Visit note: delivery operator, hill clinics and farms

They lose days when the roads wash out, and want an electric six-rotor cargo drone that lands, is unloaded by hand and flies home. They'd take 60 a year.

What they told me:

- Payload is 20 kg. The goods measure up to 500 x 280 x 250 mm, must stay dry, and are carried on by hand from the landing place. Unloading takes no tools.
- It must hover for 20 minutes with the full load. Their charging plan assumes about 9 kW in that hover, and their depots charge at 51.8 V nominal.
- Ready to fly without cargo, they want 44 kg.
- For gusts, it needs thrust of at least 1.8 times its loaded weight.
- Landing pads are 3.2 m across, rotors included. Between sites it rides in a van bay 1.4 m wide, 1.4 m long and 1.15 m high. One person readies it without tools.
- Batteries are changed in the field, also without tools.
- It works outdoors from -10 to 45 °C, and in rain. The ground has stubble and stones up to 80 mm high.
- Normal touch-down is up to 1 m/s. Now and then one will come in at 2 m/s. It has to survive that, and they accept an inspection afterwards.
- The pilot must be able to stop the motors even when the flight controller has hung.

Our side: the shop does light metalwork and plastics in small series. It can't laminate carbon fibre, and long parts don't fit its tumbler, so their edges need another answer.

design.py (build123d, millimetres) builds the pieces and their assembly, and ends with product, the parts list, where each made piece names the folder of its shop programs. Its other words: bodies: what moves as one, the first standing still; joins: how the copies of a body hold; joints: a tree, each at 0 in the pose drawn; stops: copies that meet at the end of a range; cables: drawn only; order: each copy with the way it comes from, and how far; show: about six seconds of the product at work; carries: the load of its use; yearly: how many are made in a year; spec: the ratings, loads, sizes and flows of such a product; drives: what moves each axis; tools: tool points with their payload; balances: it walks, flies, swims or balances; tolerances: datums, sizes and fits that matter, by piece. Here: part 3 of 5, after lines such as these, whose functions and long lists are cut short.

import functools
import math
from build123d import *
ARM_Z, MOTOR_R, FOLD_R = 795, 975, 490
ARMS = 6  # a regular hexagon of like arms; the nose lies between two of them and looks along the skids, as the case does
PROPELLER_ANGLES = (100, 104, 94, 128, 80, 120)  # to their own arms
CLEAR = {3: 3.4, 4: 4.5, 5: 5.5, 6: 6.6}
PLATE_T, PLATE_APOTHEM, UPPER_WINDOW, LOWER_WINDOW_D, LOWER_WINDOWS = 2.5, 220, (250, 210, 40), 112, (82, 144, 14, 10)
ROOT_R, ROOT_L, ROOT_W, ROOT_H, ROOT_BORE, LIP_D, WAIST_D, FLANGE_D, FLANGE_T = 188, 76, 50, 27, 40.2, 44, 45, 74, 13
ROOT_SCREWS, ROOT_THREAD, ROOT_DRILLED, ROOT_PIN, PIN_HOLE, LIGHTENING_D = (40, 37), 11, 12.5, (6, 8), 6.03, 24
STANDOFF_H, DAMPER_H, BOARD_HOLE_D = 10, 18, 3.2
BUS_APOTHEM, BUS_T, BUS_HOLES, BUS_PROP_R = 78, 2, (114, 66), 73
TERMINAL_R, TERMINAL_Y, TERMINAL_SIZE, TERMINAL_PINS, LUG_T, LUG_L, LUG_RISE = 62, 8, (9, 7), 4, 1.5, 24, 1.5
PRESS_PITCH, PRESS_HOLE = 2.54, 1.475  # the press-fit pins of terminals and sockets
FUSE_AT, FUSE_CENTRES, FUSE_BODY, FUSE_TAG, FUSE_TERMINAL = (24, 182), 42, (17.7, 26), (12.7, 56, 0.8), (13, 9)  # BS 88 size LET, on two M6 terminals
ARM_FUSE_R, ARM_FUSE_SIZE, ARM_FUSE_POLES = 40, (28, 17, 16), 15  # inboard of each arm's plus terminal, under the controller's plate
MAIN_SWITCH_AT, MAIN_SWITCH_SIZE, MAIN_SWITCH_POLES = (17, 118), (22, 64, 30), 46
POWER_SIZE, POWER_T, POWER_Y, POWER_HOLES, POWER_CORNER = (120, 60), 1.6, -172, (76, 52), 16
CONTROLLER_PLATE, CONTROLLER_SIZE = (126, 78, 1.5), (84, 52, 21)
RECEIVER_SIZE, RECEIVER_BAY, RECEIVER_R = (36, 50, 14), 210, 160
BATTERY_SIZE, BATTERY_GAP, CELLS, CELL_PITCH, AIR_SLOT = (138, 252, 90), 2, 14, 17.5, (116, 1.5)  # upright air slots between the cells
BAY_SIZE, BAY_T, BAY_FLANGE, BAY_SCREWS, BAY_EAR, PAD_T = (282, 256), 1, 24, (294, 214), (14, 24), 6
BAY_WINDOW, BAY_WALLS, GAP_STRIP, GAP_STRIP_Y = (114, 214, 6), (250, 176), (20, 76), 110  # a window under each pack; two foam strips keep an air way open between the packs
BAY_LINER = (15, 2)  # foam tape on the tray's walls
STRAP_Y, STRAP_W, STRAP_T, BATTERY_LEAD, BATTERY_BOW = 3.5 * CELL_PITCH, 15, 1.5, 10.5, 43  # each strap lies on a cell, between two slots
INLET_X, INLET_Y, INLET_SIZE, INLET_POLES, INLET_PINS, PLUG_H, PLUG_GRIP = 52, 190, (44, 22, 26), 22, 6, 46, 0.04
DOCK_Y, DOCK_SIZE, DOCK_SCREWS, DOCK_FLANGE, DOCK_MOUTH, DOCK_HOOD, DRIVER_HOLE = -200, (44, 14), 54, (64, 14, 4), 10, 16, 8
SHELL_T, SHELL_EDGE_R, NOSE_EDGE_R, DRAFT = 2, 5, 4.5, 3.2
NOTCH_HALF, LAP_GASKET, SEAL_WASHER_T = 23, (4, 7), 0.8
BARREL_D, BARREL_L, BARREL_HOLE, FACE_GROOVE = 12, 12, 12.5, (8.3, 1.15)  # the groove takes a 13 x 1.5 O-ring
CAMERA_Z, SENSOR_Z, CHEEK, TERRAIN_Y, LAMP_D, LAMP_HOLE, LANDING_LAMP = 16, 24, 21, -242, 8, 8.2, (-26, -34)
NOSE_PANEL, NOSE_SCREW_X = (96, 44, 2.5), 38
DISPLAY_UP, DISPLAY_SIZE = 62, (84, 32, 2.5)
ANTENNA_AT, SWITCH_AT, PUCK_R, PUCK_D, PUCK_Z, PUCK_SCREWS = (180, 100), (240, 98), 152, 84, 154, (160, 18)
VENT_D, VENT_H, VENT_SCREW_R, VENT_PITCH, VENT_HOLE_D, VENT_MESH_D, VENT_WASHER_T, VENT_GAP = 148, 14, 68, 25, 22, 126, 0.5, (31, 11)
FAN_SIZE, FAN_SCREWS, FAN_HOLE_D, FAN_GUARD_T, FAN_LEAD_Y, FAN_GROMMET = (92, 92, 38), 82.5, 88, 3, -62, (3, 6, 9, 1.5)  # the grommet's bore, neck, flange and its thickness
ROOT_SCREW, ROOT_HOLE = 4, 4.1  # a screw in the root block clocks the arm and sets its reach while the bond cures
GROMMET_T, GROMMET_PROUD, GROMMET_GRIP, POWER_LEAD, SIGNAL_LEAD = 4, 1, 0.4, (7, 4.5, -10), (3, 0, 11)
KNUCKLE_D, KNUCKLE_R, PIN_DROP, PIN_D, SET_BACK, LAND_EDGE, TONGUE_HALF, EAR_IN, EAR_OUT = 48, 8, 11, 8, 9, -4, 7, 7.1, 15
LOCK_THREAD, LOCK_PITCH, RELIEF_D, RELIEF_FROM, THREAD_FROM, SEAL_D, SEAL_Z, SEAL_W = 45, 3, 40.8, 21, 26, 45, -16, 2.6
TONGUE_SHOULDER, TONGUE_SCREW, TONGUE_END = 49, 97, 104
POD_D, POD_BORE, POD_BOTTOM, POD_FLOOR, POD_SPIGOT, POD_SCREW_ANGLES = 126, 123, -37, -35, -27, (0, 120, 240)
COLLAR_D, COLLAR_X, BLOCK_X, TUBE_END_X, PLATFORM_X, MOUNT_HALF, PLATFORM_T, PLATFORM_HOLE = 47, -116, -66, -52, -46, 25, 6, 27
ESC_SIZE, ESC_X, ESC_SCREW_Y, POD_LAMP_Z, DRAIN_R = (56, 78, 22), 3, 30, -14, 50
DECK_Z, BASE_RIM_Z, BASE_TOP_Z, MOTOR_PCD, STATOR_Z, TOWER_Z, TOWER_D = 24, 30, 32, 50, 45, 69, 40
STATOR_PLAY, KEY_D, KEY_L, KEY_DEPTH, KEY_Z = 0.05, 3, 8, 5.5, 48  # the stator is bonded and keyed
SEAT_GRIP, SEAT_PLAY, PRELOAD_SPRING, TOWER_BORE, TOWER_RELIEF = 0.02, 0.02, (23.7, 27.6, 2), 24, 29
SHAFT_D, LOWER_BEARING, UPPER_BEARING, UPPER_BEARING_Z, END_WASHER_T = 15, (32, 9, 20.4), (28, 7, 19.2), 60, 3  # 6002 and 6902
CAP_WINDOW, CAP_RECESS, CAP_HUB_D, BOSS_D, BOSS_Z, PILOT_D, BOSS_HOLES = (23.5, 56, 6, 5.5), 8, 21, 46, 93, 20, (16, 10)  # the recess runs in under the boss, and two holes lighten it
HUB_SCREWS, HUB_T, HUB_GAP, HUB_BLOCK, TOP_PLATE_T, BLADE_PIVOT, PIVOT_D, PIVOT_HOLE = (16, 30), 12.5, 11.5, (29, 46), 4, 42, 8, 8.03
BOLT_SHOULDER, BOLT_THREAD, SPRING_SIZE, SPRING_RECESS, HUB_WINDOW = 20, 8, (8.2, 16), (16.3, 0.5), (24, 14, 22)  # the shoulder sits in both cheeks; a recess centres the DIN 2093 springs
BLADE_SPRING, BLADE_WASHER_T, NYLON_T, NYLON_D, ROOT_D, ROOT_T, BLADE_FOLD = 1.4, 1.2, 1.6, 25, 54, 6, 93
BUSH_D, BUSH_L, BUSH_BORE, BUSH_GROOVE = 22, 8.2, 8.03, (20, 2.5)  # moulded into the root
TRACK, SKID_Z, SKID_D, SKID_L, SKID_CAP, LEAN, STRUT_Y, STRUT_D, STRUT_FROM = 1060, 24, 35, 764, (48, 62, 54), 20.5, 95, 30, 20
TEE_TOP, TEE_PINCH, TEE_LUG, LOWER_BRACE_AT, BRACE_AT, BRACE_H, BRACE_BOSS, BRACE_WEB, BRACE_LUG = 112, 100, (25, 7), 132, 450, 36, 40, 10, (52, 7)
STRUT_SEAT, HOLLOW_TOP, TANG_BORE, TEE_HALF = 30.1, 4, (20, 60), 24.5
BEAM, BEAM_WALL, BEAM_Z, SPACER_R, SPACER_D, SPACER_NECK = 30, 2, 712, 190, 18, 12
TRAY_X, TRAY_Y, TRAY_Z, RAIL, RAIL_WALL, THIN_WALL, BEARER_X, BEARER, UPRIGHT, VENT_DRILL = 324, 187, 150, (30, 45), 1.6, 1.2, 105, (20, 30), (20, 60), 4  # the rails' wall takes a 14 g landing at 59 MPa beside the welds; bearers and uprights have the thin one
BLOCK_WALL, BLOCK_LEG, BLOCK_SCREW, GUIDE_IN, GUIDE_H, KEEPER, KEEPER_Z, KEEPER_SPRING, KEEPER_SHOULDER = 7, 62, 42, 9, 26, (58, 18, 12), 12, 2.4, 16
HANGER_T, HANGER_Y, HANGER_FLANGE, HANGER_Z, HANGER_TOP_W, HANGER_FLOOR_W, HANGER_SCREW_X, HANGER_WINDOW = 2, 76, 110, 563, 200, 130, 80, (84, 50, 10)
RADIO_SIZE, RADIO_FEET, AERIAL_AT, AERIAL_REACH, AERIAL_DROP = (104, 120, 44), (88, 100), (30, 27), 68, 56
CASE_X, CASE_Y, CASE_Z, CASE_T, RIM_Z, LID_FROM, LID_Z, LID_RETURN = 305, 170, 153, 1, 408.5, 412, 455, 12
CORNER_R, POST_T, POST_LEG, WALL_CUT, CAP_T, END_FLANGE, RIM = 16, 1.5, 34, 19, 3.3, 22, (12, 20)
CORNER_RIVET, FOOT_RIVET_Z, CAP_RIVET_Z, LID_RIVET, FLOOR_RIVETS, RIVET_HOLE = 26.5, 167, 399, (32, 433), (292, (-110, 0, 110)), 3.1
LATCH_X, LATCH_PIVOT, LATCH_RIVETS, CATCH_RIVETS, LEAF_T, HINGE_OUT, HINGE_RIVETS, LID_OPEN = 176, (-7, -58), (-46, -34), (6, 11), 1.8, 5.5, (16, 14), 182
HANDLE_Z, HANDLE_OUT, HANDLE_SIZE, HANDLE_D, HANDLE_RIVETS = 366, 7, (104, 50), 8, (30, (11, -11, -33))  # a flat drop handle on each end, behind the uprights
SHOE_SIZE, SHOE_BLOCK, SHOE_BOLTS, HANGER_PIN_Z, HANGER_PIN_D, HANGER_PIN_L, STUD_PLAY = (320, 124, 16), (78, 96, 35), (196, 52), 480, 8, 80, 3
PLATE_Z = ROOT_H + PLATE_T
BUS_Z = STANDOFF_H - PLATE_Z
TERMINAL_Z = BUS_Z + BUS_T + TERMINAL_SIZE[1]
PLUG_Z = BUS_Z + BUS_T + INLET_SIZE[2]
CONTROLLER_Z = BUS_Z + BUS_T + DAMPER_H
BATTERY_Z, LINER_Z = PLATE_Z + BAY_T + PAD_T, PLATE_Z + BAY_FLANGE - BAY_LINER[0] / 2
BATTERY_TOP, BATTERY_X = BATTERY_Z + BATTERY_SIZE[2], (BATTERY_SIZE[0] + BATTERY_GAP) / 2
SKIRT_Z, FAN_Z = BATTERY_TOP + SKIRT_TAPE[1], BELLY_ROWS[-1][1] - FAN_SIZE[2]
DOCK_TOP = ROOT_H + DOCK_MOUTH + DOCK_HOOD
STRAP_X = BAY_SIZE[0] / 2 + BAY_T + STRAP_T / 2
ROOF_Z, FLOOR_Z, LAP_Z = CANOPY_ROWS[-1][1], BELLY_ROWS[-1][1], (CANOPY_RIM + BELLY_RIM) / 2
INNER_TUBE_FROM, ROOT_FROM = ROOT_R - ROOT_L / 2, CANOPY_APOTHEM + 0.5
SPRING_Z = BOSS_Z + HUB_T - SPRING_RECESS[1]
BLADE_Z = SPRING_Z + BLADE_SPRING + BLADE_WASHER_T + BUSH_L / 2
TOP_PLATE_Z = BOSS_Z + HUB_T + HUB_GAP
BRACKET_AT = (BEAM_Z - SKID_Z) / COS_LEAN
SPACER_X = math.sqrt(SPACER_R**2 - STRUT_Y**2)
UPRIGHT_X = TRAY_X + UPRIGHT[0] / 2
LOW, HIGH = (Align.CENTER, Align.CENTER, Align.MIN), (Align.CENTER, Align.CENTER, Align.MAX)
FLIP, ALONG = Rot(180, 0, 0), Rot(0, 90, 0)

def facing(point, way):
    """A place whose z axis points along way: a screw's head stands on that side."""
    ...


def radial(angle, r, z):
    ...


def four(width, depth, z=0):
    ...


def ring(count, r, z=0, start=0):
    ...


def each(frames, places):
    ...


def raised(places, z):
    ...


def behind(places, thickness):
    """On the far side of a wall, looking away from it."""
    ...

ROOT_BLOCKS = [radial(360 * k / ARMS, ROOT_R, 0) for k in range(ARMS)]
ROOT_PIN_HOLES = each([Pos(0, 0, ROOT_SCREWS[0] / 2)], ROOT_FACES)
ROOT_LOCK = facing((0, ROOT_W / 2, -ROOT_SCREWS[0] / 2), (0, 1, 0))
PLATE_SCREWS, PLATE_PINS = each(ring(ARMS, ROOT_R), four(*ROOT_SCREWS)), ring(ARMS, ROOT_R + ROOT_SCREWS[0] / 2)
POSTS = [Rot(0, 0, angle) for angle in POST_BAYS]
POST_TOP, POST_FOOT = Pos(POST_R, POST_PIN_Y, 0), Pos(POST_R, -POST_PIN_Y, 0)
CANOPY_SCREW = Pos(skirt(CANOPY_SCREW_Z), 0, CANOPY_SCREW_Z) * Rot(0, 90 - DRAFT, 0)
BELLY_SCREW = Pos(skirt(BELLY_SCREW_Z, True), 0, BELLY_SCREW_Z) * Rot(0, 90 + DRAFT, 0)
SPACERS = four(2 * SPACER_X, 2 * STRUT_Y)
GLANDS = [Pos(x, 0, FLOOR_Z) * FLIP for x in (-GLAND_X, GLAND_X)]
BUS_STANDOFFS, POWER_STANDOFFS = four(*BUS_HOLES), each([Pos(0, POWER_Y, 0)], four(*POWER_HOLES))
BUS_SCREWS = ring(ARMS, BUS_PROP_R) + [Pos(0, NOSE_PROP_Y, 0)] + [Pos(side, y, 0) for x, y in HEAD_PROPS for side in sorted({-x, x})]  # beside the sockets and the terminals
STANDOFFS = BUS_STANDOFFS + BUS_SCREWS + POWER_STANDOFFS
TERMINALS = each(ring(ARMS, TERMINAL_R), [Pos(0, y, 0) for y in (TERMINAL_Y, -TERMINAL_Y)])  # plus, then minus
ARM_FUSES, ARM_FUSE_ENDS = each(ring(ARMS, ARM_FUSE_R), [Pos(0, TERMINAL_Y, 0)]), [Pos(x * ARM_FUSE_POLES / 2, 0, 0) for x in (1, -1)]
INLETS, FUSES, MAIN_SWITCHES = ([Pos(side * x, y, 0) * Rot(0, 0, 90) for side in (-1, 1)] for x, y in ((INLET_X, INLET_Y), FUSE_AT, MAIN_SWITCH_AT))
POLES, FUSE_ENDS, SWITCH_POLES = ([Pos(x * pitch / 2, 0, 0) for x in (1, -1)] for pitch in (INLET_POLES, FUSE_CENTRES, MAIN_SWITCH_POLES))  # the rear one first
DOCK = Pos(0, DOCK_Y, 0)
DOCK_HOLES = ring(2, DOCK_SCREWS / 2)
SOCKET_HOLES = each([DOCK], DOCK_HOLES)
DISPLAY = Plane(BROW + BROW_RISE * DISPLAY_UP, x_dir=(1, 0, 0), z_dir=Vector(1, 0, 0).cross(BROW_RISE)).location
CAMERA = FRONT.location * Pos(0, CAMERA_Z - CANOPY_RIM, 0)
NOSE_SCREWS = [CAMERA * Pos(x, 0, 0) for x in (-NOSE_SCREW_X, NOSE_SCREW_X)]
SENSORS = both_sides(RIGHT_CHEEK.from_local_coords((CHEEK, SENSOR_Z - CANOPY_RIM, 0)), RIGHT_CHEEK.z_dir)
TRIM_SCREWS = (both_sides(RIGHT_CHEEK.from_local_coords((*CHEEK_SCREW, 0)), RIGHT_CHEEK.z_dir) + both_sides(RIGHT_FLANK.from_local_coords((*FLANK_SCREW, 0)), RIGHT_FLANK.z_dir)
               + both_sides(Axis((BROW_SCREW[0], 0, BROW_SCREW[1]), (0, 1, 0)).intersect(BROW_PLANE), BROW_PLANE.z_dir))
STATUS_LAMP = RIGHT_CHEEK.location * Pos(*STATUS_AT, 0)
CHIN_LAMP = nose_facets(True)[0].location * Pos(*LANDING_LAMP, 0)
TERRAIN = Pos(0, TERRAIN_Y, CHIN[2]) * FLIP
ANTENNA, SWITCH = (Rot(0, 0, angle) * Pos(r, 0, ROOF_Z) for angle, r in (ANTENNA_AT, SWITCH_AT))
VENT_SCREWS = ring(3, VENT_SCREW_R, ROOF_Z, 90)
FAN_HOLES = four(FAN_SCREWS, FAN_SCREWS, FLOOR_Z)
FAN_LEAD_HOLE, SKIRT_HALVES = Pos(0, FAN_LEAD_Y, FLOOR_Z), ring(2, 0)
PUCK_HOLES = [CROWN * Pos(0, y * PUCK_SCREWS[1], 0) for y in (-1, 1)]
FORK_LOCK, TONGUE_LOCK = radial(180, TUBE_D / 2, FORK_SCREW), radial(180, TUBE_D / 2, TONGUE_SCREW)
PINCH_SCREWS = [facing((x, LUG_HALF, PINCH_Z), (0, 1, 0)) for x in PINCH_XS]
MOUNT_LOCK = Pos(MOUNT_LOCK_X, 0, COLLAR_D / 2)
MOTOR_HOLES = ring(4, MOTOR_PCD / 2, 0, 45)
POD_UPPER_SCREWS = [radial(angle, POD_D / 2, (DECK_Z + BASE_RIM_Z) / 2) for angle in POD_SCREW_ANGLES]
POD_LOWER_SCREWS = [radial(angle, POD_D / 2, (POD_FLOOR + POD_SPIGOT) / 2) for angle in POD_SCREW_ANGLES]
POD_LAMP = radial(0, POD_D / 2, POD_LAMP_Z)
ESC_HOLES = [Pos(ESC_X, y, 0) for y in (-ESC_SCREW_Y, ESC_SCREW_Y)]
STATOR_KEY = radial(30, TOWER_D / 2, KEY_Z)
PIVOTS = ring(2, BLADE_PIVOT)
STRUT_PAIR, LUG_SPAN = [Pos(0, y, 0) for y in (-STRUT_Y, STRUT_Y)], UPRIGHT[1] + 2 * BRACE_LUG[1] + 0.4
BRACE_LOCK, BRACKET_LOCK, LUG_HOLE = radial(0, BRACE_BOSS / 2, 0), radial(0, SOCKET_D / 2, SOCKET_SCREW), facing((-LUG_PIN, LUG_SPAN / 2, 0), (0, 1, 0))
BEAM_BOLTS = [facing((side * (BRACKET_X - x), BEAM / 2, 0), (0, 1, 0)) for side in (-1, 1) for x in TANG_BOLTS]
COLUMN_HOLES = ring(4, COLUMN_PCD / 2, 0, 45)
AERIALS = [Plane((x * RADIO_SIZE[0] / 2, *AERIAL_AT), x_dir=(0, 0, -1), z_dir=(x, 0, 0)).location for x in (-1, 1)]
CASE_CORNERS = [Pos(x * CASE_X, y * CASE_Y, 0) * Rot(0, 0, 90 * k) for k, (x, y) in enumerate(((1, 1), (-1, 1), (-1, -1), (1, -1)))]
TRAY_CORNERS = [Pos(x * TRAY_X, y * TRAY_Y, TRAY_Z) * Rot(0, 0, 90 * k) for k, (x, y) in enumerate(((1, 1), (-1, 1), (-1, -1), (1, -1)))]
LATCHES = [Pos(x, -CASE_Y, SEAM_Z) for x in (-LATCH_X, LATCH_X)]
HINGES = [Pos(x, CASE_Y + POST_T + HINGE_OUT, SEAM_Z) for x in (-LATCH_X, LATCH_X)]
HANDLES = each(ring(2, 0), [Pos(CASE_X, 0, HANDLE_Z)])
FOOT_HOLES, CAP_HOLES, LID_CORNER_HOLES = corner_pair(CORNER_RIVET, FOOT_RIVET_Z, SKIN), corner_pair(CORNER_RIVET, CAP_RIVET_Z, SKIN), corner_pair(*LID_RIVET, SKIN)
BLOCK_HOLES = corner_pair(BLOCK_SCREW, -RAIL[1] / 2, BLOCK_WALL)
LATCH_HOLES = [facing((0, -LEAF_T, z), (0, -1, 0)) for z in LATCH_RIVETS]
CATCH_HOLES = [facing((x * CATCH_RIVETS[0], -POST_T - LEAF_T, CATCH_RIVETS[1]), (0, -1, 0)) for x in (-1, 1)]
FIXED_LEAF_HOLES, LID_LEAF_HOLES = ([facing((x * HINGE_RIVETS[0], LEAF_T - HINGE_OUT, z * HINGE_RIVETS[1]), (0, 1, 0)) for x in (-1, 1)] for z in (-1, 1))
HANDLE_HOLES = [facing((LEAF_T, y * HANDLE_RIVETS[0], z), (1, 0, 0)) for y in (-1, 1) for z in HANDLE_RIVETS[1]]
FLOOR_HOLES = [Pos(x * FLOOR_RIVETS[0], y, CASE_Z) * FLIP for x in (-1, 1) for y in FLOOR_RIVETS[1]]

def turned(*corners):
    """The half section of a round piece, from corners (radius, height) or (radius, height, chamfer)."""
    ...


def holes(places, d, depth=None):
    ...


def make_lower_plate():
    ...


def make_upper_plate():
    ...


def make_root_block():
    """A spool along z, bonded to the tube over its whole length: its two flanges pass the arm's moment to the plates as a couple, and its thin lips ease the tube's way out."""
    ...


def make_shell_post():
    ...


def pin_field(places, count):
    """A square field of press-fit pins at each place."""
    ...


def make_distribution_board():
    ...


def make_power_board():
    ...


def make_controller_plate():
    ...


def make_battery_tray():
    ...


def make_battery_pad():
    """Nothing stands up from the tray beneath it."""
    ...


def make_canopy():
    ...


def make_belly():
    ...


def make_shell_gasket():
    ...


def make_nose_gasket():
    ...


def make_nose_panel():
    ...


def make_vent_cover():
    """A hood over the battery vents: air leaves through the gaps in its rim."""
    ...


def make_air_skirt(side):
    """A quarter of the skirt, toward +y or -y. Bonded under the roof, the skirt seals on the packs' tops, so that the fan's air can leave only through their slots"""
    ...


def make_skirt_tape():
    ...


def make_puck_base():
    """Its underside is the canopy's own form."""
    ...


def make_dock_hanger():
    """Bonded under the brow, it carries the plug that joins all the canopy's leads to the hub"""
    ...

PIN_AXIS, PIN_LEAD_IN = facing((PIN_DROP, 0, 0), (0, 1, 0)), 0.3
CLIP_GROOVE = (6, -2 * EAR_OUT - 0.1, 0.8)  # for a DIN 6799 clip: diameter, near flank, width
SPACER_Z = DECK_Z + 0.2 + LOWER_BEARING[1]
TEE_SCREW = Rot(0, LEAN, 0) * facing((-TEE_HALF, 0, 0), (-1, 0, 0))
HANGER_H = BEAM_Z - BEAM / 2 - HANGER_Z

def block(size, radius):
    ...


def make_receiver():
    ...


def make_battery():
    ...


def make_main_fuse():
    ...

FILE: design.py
def make_arm_fuse():
    """Its cover keeps the live clips off the controller's plate; each pole stands on 16 press-fit pins."""
    pins = pin_field(ARM_FUSE_ENDS, TERMINAL_PINS)
    with BuildPart() as part:
        add(block(ARM_FUSE_SIZE, 2))
        with Locations(*pins):
            Cylinder(PRESS_HOLE / 2 + 0.01, BUS_T + 1, align=HIGH)
    return part.part


def make_main_switch():
    """A potted block with fins; each pole stands on 36 press-fit pins."""
    (width, length, height), pins = MAIN_SWITCH_SIZE, pin_field(SWITCH_POLES, INLET_PINS)
    with BuildPart() as part:
        Box(length, width, height, align=LOW)
        with Locations((0, 0, height)):
            with GridLocations(6, 0, 8, 1):
                Box(4, width, 12, align=HIGH, mode=Mode.SUBTRACT)
        with Locations(*pins):
            Cylinder(PRESS_HOLE / 2 + 0.01, BUS_T + 1, align=HIGH)
    return part.part


def make_battery_strap():
    low, high = ROOT_H - STRAP_T, BATTERY_Z + BATTERY_SIZE[2] + STRAP_T
    with BuildPart() as part:
        with BuildSketch(Plane.XZ):
            with Locations((0, (low + high) / 2)):
                RectangleRounded(2 * STRAP_X + STRAP_T, high - low, STRAP_T + 0.5)
                RectangleRounded(2 * STRAP_X - STRAP_T, high - low - 2 * STRAP_T, 0.5, mode=Mode.SUBTRACT)
        extrude(amount=STRAP_W / 2, both=True)
        with Locations((0, 0, high)):
            Box(28, STRAP_W + 5, 6, align=LOW)
    return part.part


def plug_nose(grip):
    with BuildSketch() as nose:
        Rectangle(INLET_SIZE[0] - 4 + grip, INLET_SIZE[1] - 4 + grip)
        chamfer(nose.vertices().sort_by_distance((*INLET_SIZE[:2], 0))[0], 4)
    return nose.sketch


def make_battery_socket():
    """Keyed by one cut corner; each pole stands on 36 press-fit pins."""
    pins, mouth = pin_field(POLES, INLET_PINS), plug_nose(0)
    with BuildPart() as part:
        Box(*INLET_SIZE, align=LOW)
        extrude(Pos(0, 0, INLET_SIZE[2]) * mouth, -17, mode=Mode.SUBTRACT)
        with Locations(*pins):
            Cylinder(PRESS_HOLE / 2 + 0.01, BUS_T + 1, align=HIGH)
    return part.part


def make_battery_plug():
    nose = plug_nose(PLUG_GRIP)
    with BuildPart() as part:
        Box(*INLET_SIZE[:2], PLUG_H, align=LOW)
        extrude(nose, -16)
        with Locations(*[Pos(0, y * INLET_SIZE[1] / 2, PLUG_H - z) for y in (-1, 1) for z in (5, 10, 15)]):
            Box(INLET_SIZE[0] - 8, 2, 2.5, mode=Mode.SUBTRACT)
    return part.part


def make_tray_liner(length):
    with BuildPart() as part:
        Box(BAY_LINER[0], length, BAY_LINER[1], align=LOW)
    return part.part


def make_battery_spacer():
    with BuildPart() as part:
        Box(BATTERY_GAP, *GAP_STRIP)
    return part.part


def make_dock_socket():
    with BuildPart() as part:
        Box(*DOCK_FLANGE, align=HIGH)
        Box(*DOCK_SIZE, DOCK_MOUTH, align=LOW)
        with Locations((0, 0, DOCK_MOUTH)):
            Box(DOCK_SIZE[0] - 3, DOCK_SIZE[1] - 3, DOCK_MOUTH - 1, align=HIGH, mode=Mode.SUBTRACT)
        holes(DOCK_HOLES, 3)
    return part.part


def make_dock_plug():
    """Its nose floats in its hood, and finds the socket as the canopy comes down."""
    with BuildPart() as part:
        Box(DOCK_SIZE[0] - 3.2, DOCK_SIZE[1] - 3.2, DOCK_HOOD + DOCK_MOUTH - 2, align=HIGH)
        chamfer(part.faces().sort_by(Axis.Z)[0].edges(), 2)
        Box(*DOCK_SIZE, DOCK_HOOD, align=HIGH)
        Box(*DOCK_FLANGE[:2], 2.5, align=HIGH)
        holes(DOCK_HOLES, CLEAR[3])
    return part.part


def make_cable_clip():
    with BuildPart() as part:
        Box(12, 12, 1.5, align=LOW)
        Box(6, 8, 7, align=LOW)
        with Locations((0, 0, 1.5)):
            Box(6, 5, 4.2, align=LOW, mode=Mode.SUBTRACT)
    return part.part


def make_mesh(d):
    with BuildPart() as part:
        Cylinder(d / 2, 0.4, align=LOW)
    return part.part


def make_terminal(size, count, thread_d):
    side, height = size
    pins = pin_field([Pos()], count)
    with BuildPart() as part:
        Box(side, side, height, align=LOW)
        with Locations(*pins):
            Cylinder(PRESS_HOLE / 2 + 0.01, BUS_T + 1, align=HIGH)
        holes([Pos(0, 0, height)], thread_d, height - 0.5)
    return part.part


def make_arm_lug():
    """Its barrel looks along x, in a heat-shrink sleeve."""
    with BuildPart() as part:
        with BuildSketch():
            with Locations((3, 0)):
                SlotCenterToCenter(6, 10)
        extrude(amount=LUG_T)
        with Locations(Pos(LUG_L, 0, LUG_RISE) * ALONG):
            Cylinder(4.2, LUG_L - 8, align=HIGH)
        Hole(2.65)
    return part.part


def make_fan():
    width, _, height = FAN_SIZE
    with BuildPart() as part:
        add(block(FAN_SIZE, 5))
        Hole(width / 2 - 1.5)
        Cylinder(17, height - 1, align=LOW)
        with Locations((0, 0, height - 4)):
            with PolarLocations(0, 2, 45, 180):
                Box(width, 3, 3, align=LOW)
        with PolarLocations(29, 7):
            with Locations(Pos(0, 0, height / 2 - 2) * Rot(50, 0, 0)):
                Box(27, 26, 1.5)
        holes(four(FAN_SCREWS, FAN_SCREWS), CLEAR[4])
    return part.part


def make_fan_guard():
    """Its ribs bear the mesh."""
    with BuildPart() as part:
        add(block((*FAN_SIZE[:2], FAN_GUARD_T), 5))
        with BuildSketch():
            Circle(FAN_HOLE_D / 2)
            with GridLocations(9, 0, 9, 1):
                Rectangle(1, FAN_HOLE_D, mode=Mode.SUBTRACT)
        extrude(amount=FAN_GUARD_T, mode=Mode.SUBTRACT)
        holes(four(FAN_SCREWS, FAN_SCREWS), CLEAR[4])
    return part.part


def make_fan_grommet():
    bore, neck, flange, thickness = (size / k for size, k in zip(FAN_GROMMET, (2, 2, 2, 1)))
    with BuildPart() as part:
        revolve(turned((bore, -thickness), (flange, -thickness, 0.5), (flange, 0), (neck, 0), (neck, SHELL_T), (flange, SHELL_T), (flange, SHELL_T + thickness, 0.5), (bore, SHELL_T + thickness)))
    return part.part


def make_damper():
    """A rubber bobbin, M3 male below and female above."""
    with BuildPart() as part:
        revolve(turned((0, -7), (1.5, -7), (1.5, 0), (3.7, 0), (3.7, 3), (3, 6), (3, DAMPER_H - 9), (3.7, DAMPER_H - 6), (3.7, DAMPER_H), (1.5, DAMPER_H), (1.5, DAMPER_H - 6), (0, DAMPER_H - 6)))
    return part.part


def make_flight_controller():
    with BuildPart() as part:
        add(block((*CONTROLLER_SIZE[:2], 12), 4))
        add(block((40, 40, CONTROLLER_SIZE[2]), 3))
    return part.part


def make_radio():
    with BuildPart() as part:
        add(Pos(0, 0, 5) * block(RADIO_SIZE, 6))
        with Locations(*four(*RADIO_FEET)):
            Cylinder(5, 5, align=LOW)
        with Locations((0, 0, 5 + RADIO_SIZE[2])):
            with GridLocations(0, 12, 1, 9):
                Box(RADIO_SIZE[0] - 12, 3, 8, align=LOW)
        holes(four(*RADIO_FEET), 4, 10)
        holes(AERIALS, BARREL_D, BARREL_L + 1)
    return part.part


def barrel(*head):
    """A panel unit on an M12 x 1 barrel, with a groove for its seal: head is its outline above the panel."""
    r, depth = FACE_GROOVE
    with BuildPart() as part:
        revolve(turned((0, -BARREL_L), (BARREL_D / 2, -BARREL_L), (BARREL_D / 2, depth), (r, depth), (r, 0), *head))
    return part.part


def make_lens_unit():
    return barrel((9.5, 0), (9.5, 3, 1), (5, 3), (5, 1.5), (0, 2.5))


def make_antenna():
    return barrel((14, 0), (14, 6, 2), (9, 7), (8, 33), (12.5, 35), (12.5, 45), (7, 54), (0, 55))


def make_radio_antenna():
    """A stub on a swivel elbow; it hangs along x."""
    stub = turned((0, -10), (10, -10, 2.5), (10, 12, 1.5), (7, 13), (7, 28), (9.5, 31), (9.5, AERIAL_DROP, 4), (0, AERIAL_DROP))
    with BuildPart() as part:
        add(barrel((10, 0), (10, 14, 1.5), (6, 14), (6, AERIAL_REACH), (0, AERIAL_REACH)))
        revolve(Pos(0, 0, AERIAL_REACH) * ALONG * stub, Axis((0, 0, AERIAL_REACH), (1, 0, 0)))
    return part.part


def make_arming_switch():
    return barrel((17, 0), (17, 5, 1.5), (12, 5), (12, 17, 1.5), (8, 17), (8, 22, 1.5), (0, 22))


def make_display():
    with BuildPart() as part:
        add(block(DISPLAY_SIZE, 2))
        with Locations((0, 0, DISPLAY_SIZE[2])):
            Box(DISPLAY_SIZE[0] - 10, DISPLAY_SIZE[1] - 10, 0.5, align=HIGH, mode=Mode.SUBTRACT)
        Cylinder(*FACE_GROOVE, align=LOW, mode=Mode.SUBTRACT)
        add(barrel((9, 0), (9, 1.5), (0, 1.5)))
    return part.part


def make_puck():
    r = PUCK_D / 2
    ribs = [corner for z in (7, 14, 21) for corner in ((r, z), (r - 1.5, z + 0.5), (r - 1.5, z + 2), (r, z + 2.5))]
    with BuildPart() as part:
        revolve(turned((0, 0), (r, 0, 2), *ribs, (r, 33, 3), (0, 34)))
    return part.part


def make_lamp():
    with BuildPart() as part:
        revolve(turned((0, -10), (LAMP_D / 2, -10), (LAMP_D / 2, 0), (5, 0), (5, 1.5), (2.5, 3), (0, 3.4)))
    return part.part


def make_latch_base():
    y, z = LATCH_PIVOT
    with BuildPart() as part:
        with BuildSketch(Plane.YZ):
            Polygon((0, z - 8), (0, -24), (-11, -24), (-11, -28), (-LEAF_T, -28), (-LEAF_T, z + 3.5), (y, z + 3.5), (y, z - 3.5), (-LEAF_T, z - 3.5), (-LEAF_T, z - 6), (-12, z - 6), (-12, z - 8), align=None)
            with Locations(LATCH_PIVOT):
                Circle(3.5)
        extrude(amount=11, both=True, dir=(1, 0, 0))
        with Locations((0, y, z)):
            Cylinder(2, 30, rotation=(0, 90, 0))
        holes(LATCH_HOLES, RIVET_HOLE, 4)
    return part.part


def make_latch_lever():
    y, z = LATCH_PIVOT
    with BuildPart() as part:
        with BuildSketch(Plane.YZ):
            Polygon((-13, z), (-2.5, z), (-2.5, 24), (-10, 24), (-13, 18), align=None)
            with Locations(LATCH_PIVOT):
                Circle(4.5)
        extrude(amount=15, both=True, dir=(1, 0, 0))
        with BuildSketch(Plane.YZ):
            Polygon((-11, -70), (0, -70), (0, 23), (-6, 20), (-11, 20), align=None)  # the hook's ramp draws the lid down
        extrude(amount=11.3, both=True, dir=(1, 0, 0), mode=Mode.SUBTRACT)
        with Locations((0, y, z)):
            Box(22.6, 14, 8, align=HIGH, mode=Mode.SUBTRACT)
        with Locations((0, -12, -40)):
            Box(12, 4, 22, mode=Mode.SUBTRACT)
        with Locations((0, -12, CATCH_RIVETS[1] - 2)):
            Box(20, 4, 10, mode=Mode.SUBTRACT)
        holes([facing((0, y, z), (1, 0, 0))], 4.1)
    return part.part


def make_latch_catch():
    with BuildPart() as part:
        with BuildSketch(Plane.YZ):
            Polygon((-POST_T, 5), (-POST_T, 20), (-7, 20), (-10.5, 18.5), (-10.5, 17.5), (-POST_T - LEAF_T, 15), (-POST_T - LEAF_T, 5), align=None)
        extrude(amount=11, both=True, dir=(1, 0, 0))
        holes(CATCH_HOLES, RIVET_HOLE, 4)
    return part.part


def make_fixed_leaf():
    with BuildPart() as part:
        with BuildSketch(Plane.YZ):
            Circle(4.5)
            Polygon((-HINGE_OUT, -20), (LEAF_T - HINGE_OUT, -20), (LEAF_T - HINGE_OUT, -1), (-HINGE_OUT, -1), align=None)
        extrude(amount=25, both=True, dir=(1, 0, 0))
        Cylinder(5.8, 18, rotation=(0, 90, 0), mode=Mode.SUBTRACT)
        Cylinder(2, 18, rotation=(0, 90, 0))
        holes(FIXED_LEAF_HOLES, RIVET_HOLE, 4)
    return part.part


def make_lid_leaf():
    with BuildPart() as part:
        with BuildSketch(Plane.YZ):
            Circle(4.5)
            Polygon((-HINGE_OUT, 1), (LEAF_T - HINGE_OUT, 1), (LEAF_T - HINGE_OUT, 6), (-HINGE_OUT, 6), align=None)
        extrude(amount=8.8, both=True, dir=(1, 0, 0))
        with Locations((0, -HINGE_OUT, 5)):
            Box(50, LEAF_T, 16, align=(Align.CENTER, Align.MIN, Align.MIN))
        holes([facing((0, 0, 0), (1, 0, 0))], 4.05)
        holes(LID_LEAF_HOLES, RIVET_HOLE, 4)
    return part.part


def make_handle_plate():
    """The grip stops on its ledges when it stands level."""
    (width, drop), r = HANDLE_SIZE, HANDLE_D / 2
    with BuildPart() as part:
        with BuildSketch(Plane.YZ):
            RectangleRounded(width + 16, 32, 6)
            with Locations(*[(y * HANDLE_RIVETS[0], 0) for y in (-1, 1)]):
                RectangleRounded(16, drop + 6, 6, align=(Align.CENTER, Align.MAX))
        extrude(amount=LEAF_T)
        with Locations(*[(HANDLE_OUT, y * width / 4, 0) for y in (-1, 1)]):
            Cylinder(r + 2, width / 4, rotation=(90, 0, 0))
        with Locations(*[(0, y * width / 2, r) for y in (-1, 1)]):
            Box(HANDLE_OUT + 8, 12, 4, align=(Align.MIN, Align.CENTER, Align.MIN))
        with Locations((HANDLE_OUT, 0, 0)):
            Cylinder(r + 0.1, width - 16, rotation=(90, 0, 0), mode=Mode.SUBTRACT)
        holes(HANDLE_HOLES, RIVET_HOLE, 4)
    return part.part


def make_handle_grip():
    (width, drop), r = HANDLE_SIZE, HANDLE_D / 2
    with BuildPart() as part:
        with BuildSketch(Plane.XZ.offset(width / 2), Plane.XZ.offset(-width / 2)):
            with Locations((HANDLE_OUT, -drop / 2)):
                SlotCenterToCenter(drop, HANDLE_D, rotation=90)
        extrude(amount=r, both=True)
        with Locations((HANDLE_OUT, 0, 0)):
            Cylinder(r - 0.05, width, rotation=(90, 0, 0))
        with Locations((HANDLE_OUT, 0, -drop)):
            Cylinder(HANDLE_OUT - LEAF_T, width, rotation=(90, 0, 0))
    return part.part


def make_ball_lock_pin():
    with BuildPart() as part:
        revolve(turned((0, -HANGER_PIN_L - 8), (HANGER_PIN_D / 2, -HANGER_PIN_L - 8, 1), (HANGER_PIN_D / 2, 0), (7, 0), (7, 3), (5, 6), (5, 14), (8, 17), (8, 21), (3, 21), (3, 25), (0, 25)))
    return part.part


# ---- Standard parts


def socket(across, top, depth):
    with BuildSketch(Plane.XY.offset(top)) as key:
        RegularPolygon(across / 2, 6, major_radius=False)
    extrude(key.sketch, -depth, mode=Mode.SUBTRACT)


KEYS = {3: 2.5, 4: 3, 5: 4, 6: 5}


@functools.cache
def make_cap_screw(d, length):
    head = {3: 5.5, 4: 7, 5: 8.5, 6: 10}[d] / 2
    with BuildPart() as part:
        revolve(turned((0, -length), (d / 2, -length, 0.1 * d), (d / 2, 0), (head, 0), (head, d, 0.1 * d), (0, d)))
        socket(KEYS[d], d, 0.55 * d)
    return part.part


@functools.cache
def make_button_screw(d, length):
    head, high, key = {3: (5.7, 1.65, 2), 4: (7.6, 2.2, 2.5), 5: (9.5, 2.75, 3), 6: (10.5, 3.3, 4)}[d]
    with BuildPart() as part:
        revolve(turned((0, -length), (d / 2, -length, 0.1 * d), (d / 2, 0), (head / 2, 0), (head / 2, 0.15 * high), (0.43 * head, 0.55 * high), (0.26 * head, high), (0, high)))
        socket(key, high, 0.6 * high)
    return part.part


@functools.cache
def make_tapping_screw(d, length):
    head, high = {2.9: (5.5, 2.4), 3.5: (6.6, 2.9)}[d]
    with BuildPart() as part:
        revolve(turned((0, -length), (0.1 * d, -length), (d / 2, 0.8 * d - length), (d / 2, 0), (head / 2, 0), (head / 2, 0.58 * high), (0.33 * head, high), (0, high)))
        with Locations((0, 0, high)):
            with PolarLocations(0, 2, 0, 180):
                Box(0.55 * head, 0.12 * head, high, mode=Mode.SUBTRACT)
    return part.part


def make_thumb_screw():
    with BuildPart() as part:
        revolve(turned((0, -10), (2, -10, 0.4), (2, 0), (4, 0), (4, 4), (7, 4, 0.5), (7, 8, 0.5), (0, 8)))
        with PolarLocations(7.2, 18):
            Cylinder(0.7, 8, align=LOW, mode=Mode.SUBTRACT)
    return part.part


def make_shoulder_screw(shoulder):
    tip = -shoulder - BOLT_THREAD
    with BuildPart() as part:
        revolve(turned((0, tip), (3, tip, 0.6), (3, -shoulder), (PIVOT_D / 2 - 0.01, -shoulder), (PIVOT_D / 2 - 0.01, 0), (6.5, 0), (6.5, 4, 0.6), (0, 4)))
        socket(4, 4, 3)
    return part.part


@functools.cache
def make_nut(d, across, height, collar=0):
    with BuildPart() as part:
        with BuildSketch():
            RegularPolygon(across / 2, 6, major_radius=False)
        extrude(amount=height)
        if collar:
            Cylinder(0.47 * across, height + collar, align=LOW)
        Hole(d / 2)
    return part.part


@functools.cache
def make_ring(bore, outside, low, high):
    """Washers, inserts, standoffs and bearing rings."""
    with BuildPart() as part:
        revolve(turned((bore / 2, low), (outside / 2, low), (outside / 2, high), (bore / 2, high)))
    return part.part


def make_lock_nut(d):
    return make_nut(d, *{3: (5.5, 2.4, 1.6), 4: (7, 3.2, 1.8), 5: (8, 4.7, 1.5), 6: (10, 5.2, 1.8)}[d])


def make_inner_ring(width, outside):
    return make_ring(SHAFT_D, outside, 0, width)


def make_outer_ring(outside, width, inner):
    bore = inner + 0.04
    with BuildPart() as part:
        revolve(turned((bore / 2, 0.3), (outside / 2 - 2.2, 0.3), (outside / 2 - 2.2, 0), (outside / 2, 0, 0.3), (outside / 2, width, 0.3), (outside / 2 - 2.2, width), (outside / 2 - 2.2, width - 0.3), (bore / 2, width - 0.3)))
    return part.part


def make_clinch_nut(d, shank, body, height):
    with BuildPart() as part:
        revolve(turned((d / 2, -0.9), (shank / 2, -0.9), (shank / 2, 0), (body / 2, 0), (body / 2, height), (d / 2, height)))
    return part.part


def make_rivet(grip):
    with BuildPart() as part:
        revolve(turned((0, 1.8), (1.7, 1.3), (2.6, 0), (1.5, 0), (1.5, -grip), (2.6, -grip), (1.7, -grip - 1.3), (0, -grip - 1.8)))
    return part.part


def make_o_ring(bore, cord):
    with BuildPart() as part:
        Torus((bore + cord) / 2, cord / 2)
    return part.part


def make_dowel(d, length):
    with BuildPart() as part:
        revolve(turned((0, 0), (d / 2, 0, 0.3), (d / 2, length, 0.3), (0, length)))
    return part.part


def make_e_clip():
    with BuildPart() as part:
        add(make_ring(CLIP_GROOVE[0], 12, 0, 0.7))
        Box(7, 5.3, 2, align=(Align.MIN, Align.CENTER, Align.CENTER), mode=Mode.SUBTRACT)
    return part.part


def make_gland():
    with BuildPart() as part:
        revolve(turned((3.3, -8), (6, -8), (6, 5.5), (8.3, 5.5), (8.3, 17), (6, 22), (3.3, 22)))
        add(make_nut(12, 15, 3.5))
    return part.part


# ---- Where the copies stand

HUB = Pos(0, 0, ARM_Z)
ARM_FRAMES = each([HUB], ring(ARMS, 0))
FOLDS = each(ARM_FRAMES, [radial(0, FOLD_R, 0)])
PODS = each(ARM_FRAMES, [Pos(MOTOR_R, 0, 0)])
ROTORS = [pod * Rot(0, 0, angle) for pod, angle in zip(PODS, PROPELLER_ANGLES)]
BLADE_AXES = each(ROTORS, PIVOTS)
SIDES = ring(2, 0)
SKIDS = each(SIDES, [Pos(TRACK / 2, 0, SKID_Z)])
LEGS = each(SKIDS, [Rot(0, -LEAN, 0)])
STRUTS = each(LEGS, STRUT_PAIR)
BEAMS = [Pos(0, y, BEAM_Z) for y in (-STRUT_Y, STRUT_Y)]
KEEPER_SEATS = [facing((x * TRAY_X, GUIDE_IN - TRAY_Y, TRAY_Z + KEEPER_Z), (0, -1, 0)) for x in (-1, 1)]
TEE_BOLT = facing((TEE_LUG[0], TEE_LUG[1], TEE_PINCH), (0, 1, 0))
UPRIGHT_BOLT = Pos(0, 0, BRACE_AT) * LUG_HOLE
PANEL_UNITS = [CAMERA, *SENSORS, ANTENNA, SWITCH, DISPLAY, TERRAIN]
SHELL_SCREWS = each(POSTS, [BELLY_SCREW]) + each(POSTS, [CANOPY_SCREW])
HANGER_SCREWS = behind(four(2 * HANGER_SCREW_X, 2 * STRUT_Y, HANGER_Z + HANGER_H), 0)
CLIPS = [Pos(x, y, ROOF_Z - SHELL_T) * Rot(0, 0, turn) * FLIP for x, y, turn in ((-20, -96, 115), (-64, -52, 130), (22, -98, 55), (84, -50, 35))]


def on_hub(places, z=0):
    return raised(each([HUB], places), z)


AT = {
    "Lower plate": raised([HUB], -PLATE_Z),
    "Upper plate": raised([HUB], ROOT_H),
    "Root block": on_hub(ROOT_BLOCKS),
    "Root pin": on_hub(each(ROOT_BLOCKS, ROOT_PIN_HOLES), PLATE_T - ROOT_PIN[1]),
    "Root screw": on_hub(each(ROOT_BLOCKS, [ROOT_LOCK])),
    "Plate screw": behind(on_hub(PLATE_SCREWS), PLATE_Z) + on_hub(PLATE_SCREWS, PLATE_Z),
    "Shell post": on_hub(POSTS),
    "Post screw": behind(on_hub(each(POSTS, [POST_FOOT])), PLATE_Z) + on_hub(each(POSTS, [POST_TOP]), PLATE_Z),
    "Shell insert": on_hub(each(POSTS, [BELLY_SCREW, CANOPY_SCREW]), -SHELL_T),
    "Shell washer": on_hub(SHELL_SCREWS),
    "Shell screw": on_hub(each(POSTS, [BELLY_SCREW]), SEAL_WASHER_T),
    "Canopy screw": on_hub(each(POSTS, [CANOPY_SCREW]), SEAL_WASHER_T),
    "Leg nut": on_hub(SPACERS, -ROOT_H),
    "Standoff": on_hub(STANDOFFS, -PLATE_Z),
    "Distribution board": raised([HUB], BUS_Z),
    "Arm terminal": on_hub(TERMINALS, BUS_Z + BUS_T),
    "Arm fuse": on_hub(ARM_FUSES, BUS_Z + BUS_T),
    "Arm lug": on_hub(TERMINALS, TERMINAL_Z),
    "Terminal screw": on_hub(TERMINALS, TERMINAL_Z + LUG_T),
    "Fuse terminal": on_hub(each(FUSES, FUSE_ENDS), BUS_Z + BUS_T),
    "Main fuse": on_hub(FUSES, BUS_Z + BUS_T + FUSE_TERMINAL[1]),
    "Fuse screw": on_hub(each(FUSES, FUSE_ENDS), BUS_Z + BUS_T + FUSE_TERMINAL[1] + FUSE_TAG[2]),
    "Main switch": on_hub(MAIN_SWITCHES, BUS_Z + BUS_T),
    "Damper": on_hub(four(*BUS_HOLES), BUS_Z + BUS_T),
    "Controller plate": raised([HUB], CONTROLLER_Z),
    "Flight controller": raised([HUB], CONTROLLER_Z + CONTROLLER_PLATE[2]),
    "Power board": on_hub([Pos(0, POWER_Y, 0)], BUS_Z),
    "Board screw": on_hub(BUS_STANDOFFS, CONTROLLER_Z + CONTROLLER_PLATE[2]) + on_hub(POWER_STANDOFFS, BUS_Z + POWER_T) + on_hub(BUS_SCREWS, BUS_Z + BUS_T),
    "Receiver": on_hub(ring(1, RECEIVER_R, 0, RECEIVER_BAY), -ROOT_H),
    "Bay nut": behind(on_hub(four(*BAY_SCREWS)), -ROOT_H),
    "Battery tray": raised([HUB], PLATE_Z),
    "Bay screw": on_hub(four(*BAY_SCREWS), PLATE_Z + BAY_T),
    "Battery pad": raised([HUB], PLATE_Z + BAY_T),
    "Side liner": behind(on_hub([radial(turn, BAY_SIZE[0] / 2, LINER_Z) for turn in (0, 180)]), 0),
    "End liner": behind(on_hub([radial(turn, BAY_SIZE[1] / 2, LINER_Z) for turn in (90, 270)]), 0),
    "Battery": on_hub([Pos(x, 0, 0) for x in (-BATTERY_X, BATTERY_X)], BATTERY_Z),
    "Battery spacer": on_hub([Pos(0, y, 0) for y in (-GAP_STRIP_Y, GAP_STRIP_Y)], BATTERY_Z + BATTERY_SIZE[2] / 2),
    "Battery strap": on_hub([Pos(0, y, 0) for y in (-STRAP_Y, STRAP_Y)]),
    "Battery socket": on_hub(INLETS, BUS_Z + BUS_T),
    "Dock socket": on_hub([DOCK], ROOT_H),
    "Socket screw": on_hub(SOCKET_HOLES, PLATE_Z),
    "Battery plug": on_hub(INLETS, PLUG_Z),
    "Canopy": [HUB],
    "Belly": [HUB],
    "Shell gasket": on_hub(ring(ARMS, 0, 0, -30)[:-1], LAP_Z - LAP_GASKET[1] / 2),
    "Nose gasket": on_hub(ring(1, 0, 0, -90), LAP_Z - LAP_GASKET[1] / 2),
    "Nose panel": on_hub([CAMERA]),
    "Nose screw": on_hub(NOSE_SCREWS, NOSE_PANEL[2]),
    "Nose nut": behind(on_hub(NOSE_SCREWS), SHELL_T),
    "Trim washer": on_hub(TRIM_SCREWS),
    "Trim screw": on_hub(TRIM_SCREWS, SEAL_WASHER_T),
    "Trim nut": behind(on_hub(TRIM_SCREWS), SHELL_T),
    "Camera": on_hub([CAMERA], NOSE_PANEL[2]),
    "Range sensor": on_hub([*SENSORS, TERRAIN]),
    "Antenna": on_hub([ANTENNA]),
    "Arming switch": on_hub([SWITCH]),
    "Display": on_hub([DISPLAY]),
    "Panel seal": on_hub(raised(PANEL_UNITS[:1], NOSE_PANEL[2]) + PANEL_UNITS[1:], FACE_GROOVE[1] / 2),
    "Panel nut": behind(on_hub(PANEL_UNITS), SHELL_T),
    "Dock hanger": [HUB],
    "Dock plug": on_hub([DOCK], DOCK_TOP),
    "Dock screw": behind(on_hub(each([DOCK], DOCK_HOLES), DOCK_TOP), 2.5),
    "Cable clip": on_hub(CLIPS),
    "Left air skirt": on_hub(SKIRT_HALVES),
    "Right air skirt": on_hub(SKIRT_HALVES),
    "Skirt tape": raised([HUB], SKIRT_Z),
    "Vent mesh": raised([HUB], ROOF_Z),
    "Vent washer": on_hub(VENT_SCREWS),
    "Vent cover": raised([HUB], ROOF_Z),
    "Puck base": [HUB],
    "Roof screw": behind(on_hub(VENT_SCREWS + PUCK_HOLES), SHELL_T),
    "Satellite puck": on_hub([Pos(PUCK_R, 0, 0)], PUCK_Z),
    "Body lamp": on_hub([STATUS_LAMP, CHIN_LAMP]),
    "Fan": raised([HUB], FAN_Z),
    "Fan guard": raised([HUB], FAN_Z - FAN_GUARD_T),
    "Fan mesh": behind([HUB], FAN_GUARD_T - FAN_Z),
    "Fan grommet": on_hub([FAN_LEAD_HOLE]),
    "Fan screw": behind(on_hub(FAN_HOLES), FAN_SIZE[2] + FAN_GUARD_T),
    "Fan nut": on_hub(FAN_HOLES, SHELL_T),
    "Gland": on_hub(GLANDS),
    "Gland nut": behind(on_hub(GLANDS), SHELL_T),
    "Inner tube": each(ARM_FRAMES, [radial(0, INNER_TUBE_FROM, 0)]),
    "Tube grommet": each(ARM_FRAMES, [radial(0, INNER_TUBE_FROM - GROMMET_PROUD, 0)]),

    "Root socket": each(ARM_FRAMES, [radial(0, ROOT_FROM, 0)]),
    "Fold fork": FOLDS,
    "Fork screw": each(FOLDS, [FORK_LOCK]),
    "Sleeve seal": raised(FOLDS, SEAL_Z),
    "Fold pin": raised(each(FOLDS, [PIN_AXIS]), EAR_OUT),
    "Pin clip": each(FOLDS, [Plane((PIN_DROP, EAR_OUT + CLIP_GROOVE[1] - 0.75, 0), x_dir=(-1, 0, 0), z_dir=(0, 1, 0)).location]),
    "Fold tongue": FOLDS,
    "Fork liner": each(FOLDS, [FLIP]),
    "Tongue liner": FOLDS,
    "Tongue screw": each(FOLDS, [TONGUE_LOCK]),
    "Lock sleeve": FOLDS,
    "Outer tube": raised(FOLDS, TONGUE_SHOULDER),
    "Motor mount": PODS,
    "Pinch screw": each(PODS, PINCH_SCREWS),
    "Mount screw": each(PODS, [MOUNT_LOCK]),
    "Motor screw": behind(each(PODS, MOTOR_HOLES), PLATFORM_T - DECK_Z),
    "Pod sleeve": PODS,
    "Pod lamp": each(PODS, [POD_LAMP]),
    "Pod cover": PODS,
    "Pod screw": each(PODS, POD_UPPER_SCREWS + POD_LOWER_SCREWS),
    "Speed controller": each(PODS, [Pos(ESC_X, 0, POD_FLOOR)]),
    "Controller screw": behind(each(PODS, ESC_HOLES), -POD_BOTTOM),
    "Motor base": PODS,
    "Stator key": raised(each(PODS, [STATOR_KEY]), -KEY_DEPTH),
    "Stator": raised(PODS, STATOR_Z),
    "Lower outer ring": raised(PODS, SPACER_Z - LOWER_BEARING[1]),
    "Preload spring": raised(PODS, UPPER_BEARING_Z - PRELOAD_SPRING[2]),
    "Upper outer ring": raised(PODS, UPPER_BEARING_Z),
    "Lower inner ring": raised(ROTORS, SPACER_Z - LOWER_BEARING[1]),
    "Upper inner ring": raised(ROTORS, UPPER_BEARING_Z),
    "Bearing spacer": raised(ROTORS, SPACER_Z),
    "Motor shaft": ROTORS,
    "End washer": behind(ROTORS, LOWER_BEARING[1] - SPACER_Z),
    "End screw": behind(ROTORS, LOWER_BEARING[1] - SPACER_Z + END_WASHER_T),
    "Rotor cap": ROTORS,
    "Magnet ring": ROTORS,
    "Cooling cover": ROTORS,
    "Propeller hub": raised(ROTORS, BOSS_Z),
    "Hub top plate": raised(ROTORS, TOP_PLATE_Z),
    "Hub screw": each(ROTORS, four(*HUB_SCREWS, TOP_PLATE_Z + TOP_PLATE_T)),
    "Blade bolt": raised(BLADE_AXES, TOP_PLATE_Z + TOP_PLATE_T),
    "Lower blade washer": raised(BLADE_AXES, SPRING_Z + BLADE_SPRING),
    "Blade spring": raised(BLADE_AXES, SPRING_Z),
    "Blade bush": raised(BLADE_AXES, BLADE_Z),
    "Upper blade washer": raised(BLADE_AXES, BLADE_Z + BUSH_L / 2),
    "Blade ccw": raised(each(ROTORS[0::2], PIVOTS), BLADE_Z),
    "Blade cw": raised(each(ROTORS[1::2], PIVOTS), BLADE_Z),
    "Skid": SKIDS,
    "Skid cap": each(SKIDS, [facing((0, y * SKID_L / 2, 0), (0, -y, 0)) for y in (-1, 1)]),
    "Skid tee": STRUTS,
    "Skid bolt": each(STRUTS, [TEE_SCREW]),
    "Skid nut": behind(each(STRUTS, [TEE_SCREW]), 2 * TEE_HALF),
    "Tee bolt": each(STRUTS, [TEE_BOLT]),
    "Tee nut": behind(each(STRUTS, [TEE_BOLT]), 2 * TEE_LUG[1]),
    "Strut": raised(STRUTS, STRUT_FROM),
    "Lower brace": raised(LEGS, LOWER_BRACE_AT),
    "Upper brace": raised(LEGS, BRACE_AT),
    "Leg bracket": raised(STRUTS, BRACKET_AT),
    "Strut screw": each(STRUTS, [Pos(0, 0, BRACE_AT) * BRACE_LOCK, Pos(0, 0, BRACKET_AT) * BRACKET_LOCK]),
    "Cross beam": BEAMS,
    "Beam bolt": each(SIDES, each(BEAMS[1:], BEAM_BOLTS)),
    "Beam nut": behind(each(SIDES, each(BEAMS[1:], BEAM_BOLTS)), BEAM),
    "Leg spacer": four(2 * SPACER_X, 2 * STRUT_Y, BEAM_Z + BEAM / 2),
    "Leg bolt": behind(four(2 * SPACER_X, 2 * STRUT_Y, BEAM_Z), BEAM / 2),
    "Long rail": each(SIDES, [Pos(0, TRAY_Y, TRAY_Z)]),
    "Short rail": each(SIDES, [Pos(TRAY_X, 0, TRAY_Z) * Rot(0, 0, -90)]),
    "Tray bearer": ring(2, BEARER_X, TRAY_Z - BEARER[1] / 2),
    "Glide strip": [Pos(x, 0, TRAY_Z) for x in (BEARER_X, -BEARER_X)],
    "Tray upright": ring(2, UPRIGHT_X, TRAY_Z - RAIL[1]),
    "Upright collar": ring(2, UPRIGHT_X, TRAY_Z),
    "Upright bolt": each(LEGS, [UPRIGHT_BOLT]),
    "Upright nut": behind(each(LEGS, [UPRIGHT_BOLT]), LUG_SPAN),
    "Rear block": TRAY_CORNERS[:2],
    "Left front block": TRAY_CORNERS[2:3],
    "Right front block": TRAY_CORNERS[3:],
    "Rail nut": raised(each(TRAY_CORNERS, BLOCK_HOLES), -BLOCK_WALL),
    "Block screw": each(TRAY_CORNERS, BLOCK_HOLES),
    "Keeper insert": KEEPER_SEATS,
    "Keeper": [Pos(seat.position) * Pos(0, -KEEPER[2] / 2, 0) * turn for seat, turn in zip(KEEPER_SEATS, SIDES[::-1])],
    "Keeper spring": raised(KEEPER_SEATS, KEEPER[2]),
    "Keeper washer": raised(KEEPER_SEATS, KEEPER[2] + KEEPER_SPRING),
    "Keeper bolt": raised(KEEPER_SEATS, KEEPER[2] + KEEPER_SPRING + NYLON_T),
    "Hanger bracket": [Pos(0, 0, HANGER_Z)],
    "Hanger nut": HANGER_SCREWS,
    "Hanger screw": raised(HANGER_SCREWS, HANGER_T),
    "Hanger column": [Pos(0, 0, HANGER_Z)],
    "Column screw": raised(COLUMN_HOLES, HANGER_Z + HANGER_T),
    "Radio": [Pos(0, 0, HANGER_Z + HANGER_T)],
    "Radio antenna": each([Pos(0, 0, HANGER_Z + HANGER_T)], AERIALS),
    "Radio screw": behind(four(*RADIO_FEET, HANGER_Z), 0),
    "Case wrap": [Pos()],
    "Case end": SIDES,
    "Corner post": CASE_CORNERS,
    "Case foot": CASE_CORNERS,
    "Post cap": CASE_CORNERS,
    "Front rim": [Pos(0, -CASE_Y - POST_T, RIM_Z)],
    "Rear rim": [Pos(0, CASE_Y + POST_T, RIM_Z) * SIDES[1]],
    "End rim": each(SIDES, [Pos(CASE_X + POST_T, 0, RIM_Z) * Rot(0, 0, 90)]),
    "Lid gasket": [Pos(0, 0, RIM_Z)],
    "Floor rivet": FLOOR_HOLES,
    "Post rivet": each(CASE_CORNERS, FOOT_HOLES + CAP_HOLES),
    "Latch base": LATCHES,
    "Latch lever": LATCHES,
    "Latch rivet": each(LATCHES, LATCH_HOLES),
    "Handle plate": HANDLES,
    "Handle grip": HANDLES,
    "Handle rivet": each(HANDLES, HANDLE_HOLES),
    "Fixed leaf": HINGES,
    "Lid leaf": HINGES,
    "Hinge rivet": each(HINGES, FIXED_LEAF_HOLES),
    "Lid": [Pos()],
    "Lid corner": CASE_CORNERS,
    "Corner rivet": each(CASE_CORNERS, LID_CORNER_HOLES),
    "Latch catch": LATCHES,
    "Catch rivet": each(LATCHES, CATCH_HOLES),
    "Leaf rivet": each(HINGES, LID_LEAF_HOLES),
    "Hanger shoe": [Pos(0, 0, LID_Z)],
    "Shoe bolt": four(*SHOE_BOLTS, LID_Z + SHOE_SIZE[2]),
    "Shoe nut": behind(four(*SHOE_BOLTS, LID_Z), CASE_T),
    "Hanger pin": [facing((SHOE_BLOCK[0] / 2, 0, HANGER_PIN_Z), (1, 0, 0))],
}


def placed(name, piece):
    return [at * piece for at in AT[name]]


if __name__ == "__main__":
    assembly = Compound(children=[
        *placed("Lower plate", make_lower_plate()),  # Lower plate
        *placed("Upper plate", make_upper_plate()),  # Upper plate
        *placed("Root block", make_root_block()),  # Root block
        *placed("Root pin", make_dowel(*ROOT_PIN)),  # Root pin
        *placed("Root screw", make_button_screw(ROOT_SCREW, 6)),  # Root screw, thread lock
        *placed("Plate screw", make_button_screw(6, 12)),  # Plate screw, thread lock
        *placed("Shell post", make_shell_post()),  # Shell post
        *placed("Post screw", make_tapping_screw(3.5, 13)),  # Post screw
        *placed("Shell insert", make_ring(4, 5, -8, 0)),  # Shell insert
        *placed("Shell washer", make_ring(4.3, 9, 0, SEAL_WASHER_T)),  # Shell washer
        *placed("Shell screw", make_button_screw(4, 10)),  # Shell screw
        *placed("Canopy screw", make_thumb_screw()),  # Canopy screw
        *placed("Leg nut", make_clinch_nut(6, 8.7, 11, 4)),  # Leg nut
        *placed("Standoff", make_ring(3, 4.2, 0, STANDOFF_H)),  # Standoff
        *placed("Distribution board", make_distribution_board()),  # Distribution board
        *placed("Arm terminal", make_terminal(TERMINAL_SIZE, TERMINAL_PINS, 5)),  # Arm terminal
        *placed("Arm fuse", make_arm_fuse()),  # Arm fuse
        *placed("Arm lug", make_arm_lug()),  # Arm lug
        *placed("Terminal screw", make_button_screw(5, 6)),  # Terminal screw, thread lock
        *placed("Fuse terminal", make_terminal(FUSE_TERMINAL, TERMINAL_PINS + 1, 6)),  # Fuse terminal
        *placed("Main fuse", make_main_fuse()),  # Main fuse
        *placed("Fuse screw", make_button_screw(6, 8)),  # Fuse screw, thread lock
        *placed("Main switch", make_main_switch()),  # Main switch
        *placed("Damper", make_damper()),  # Damper
        *placed("Controller plate", make_controller_plate()),  # Controller plate
        *placed("Flight controller", make_flight_controller()),  # Flight controller
        *placed("Power board", make_power_board()),  # Power board
        *placed("Board screw", make_button_screw(3, 6)),  # Board screw, thread lock
        *placed("Receiver", make_receiver()),  # Receiver
        *placed("Bay nut", make_clinch_nut(4, 5.4, 7.9, 2)),  # Bay nut
        *placed("Battery tray", make_battery_tray()),  # Battery tray
        *placed("Bay screw", make_button_screw(4, 8)),  # Bay screw, thread lock
        *placed("Battery pad", make_battery_pad()),  # Battery pad
        *placed("Side liner", make_tray_liner(BAY_WALLS[1])),  # Side liner
        *placed("End liner", make_tray_liner(BAY_WALLS[0])),  # End liner
        *placed("Battery", make_battery()),  # Battery
        *placed("Battery spacer", make_battery_spacer()),  # Battery spacer
        *placed("Battery strap", make_battery_strap()),  # Battery strap
        *placed("Battery socket", make_battery_socket()),  # Battery socket
        *placed("Dock socket", make_dock_socket()),  # Dock socket
        *placed("Socket screw", make_button_screw(3, 8)),  # Socket screw, thread lock
        *placed("Battery plug", make_battery_plug()),  # Battery plug
        *placed("Canopy", make_canopy()),  # Canopy
        *placed("Belly", make_belly()),  # Belly
        *placed("Shell gasket", make_shell_gasket()),  # Shell gasket
        *placed("Nose gasket", make_nose_gasket()),  # Nose gasket
        *placed("Nose panel", make_nose_panel()),  # Nose panel
        *placed("Nose screw", make_button_screw(3, 10)),  # Nose screw
        *placed("Nose nut", make_lock_nut(3)),  # Nose nut
        *placed("Trim washer", make_ring(4.3, 9, 0, SEAL_WASHER_T)),  # Trim washer
        *placed("Trim screw", make_button_screw(4, 10)),  # Trim screw
        *placed("Trim nut", make_lock_nut(4)),  # Trim nut
        *placed("Camera", make_lens_unit()),  # Camera
        *placed("Range sensor", make_lens_unit()),  # Range sensor
        *placed("Antenna", make_antenna()),  # Antenna
        *placed("Arming switch", make_arming_switch()),  # Arming switch
        *placed("Display", make_display()),  # Display
        *placed("Panel seal", make_o_ring(13, 1.5)),  # Panel seal
        *placed("Panel nut", make_nut(BARREL_D, 18, 6)),  # Panel nut
        *placed("Dock hanger", make_dock_hanger()),  # Dock hanger
        *placed("Dock plug", make_dock_plug()),  # Dock plug
        *placed("Dock screw", make_tapping_screw(2.9, 9.5)),  # Dock screw
        *placed("Cable clip", make_cable_clip()),  # Cable clip
        *placed("Left air skirt", make_air_skirt(1)),  # Left air skirt
        *placed("Right air skirt", make_air_skirt(-1)),  # Right air skirt
        *placed("Skirt tape", make_skirt_tape()),  # Skirt tape
        *placed("Vent mesh", make_mesh(VENT_MESH_D)),  # Vent mesh
        *placed("Vent washer", make_ring(3.2, 7, 0, VENT_WASHER_T)),  # Vent washer
        *placed("Vent cover", make_vent_cover()),  # Vent cover
        *placed("Puck base", make_puck_base()),  # Puck base
        *placed("Roof screw", make_tapping_screw(2.9, 9.5)),  # Roof screw
        *placed("Satellite puck", make_puck()),  # Satellite puck
        *placed("Body lamp", make_lamp()),  # Body lamp
        *placed("Fan", make_fan()),  # Fan
        *placed("Fan guard", make_fan_guard()),  # Fan guard
        *placed("Fan mesh", make_mesh(FAN_SIZE[0])),  # Fan mesh
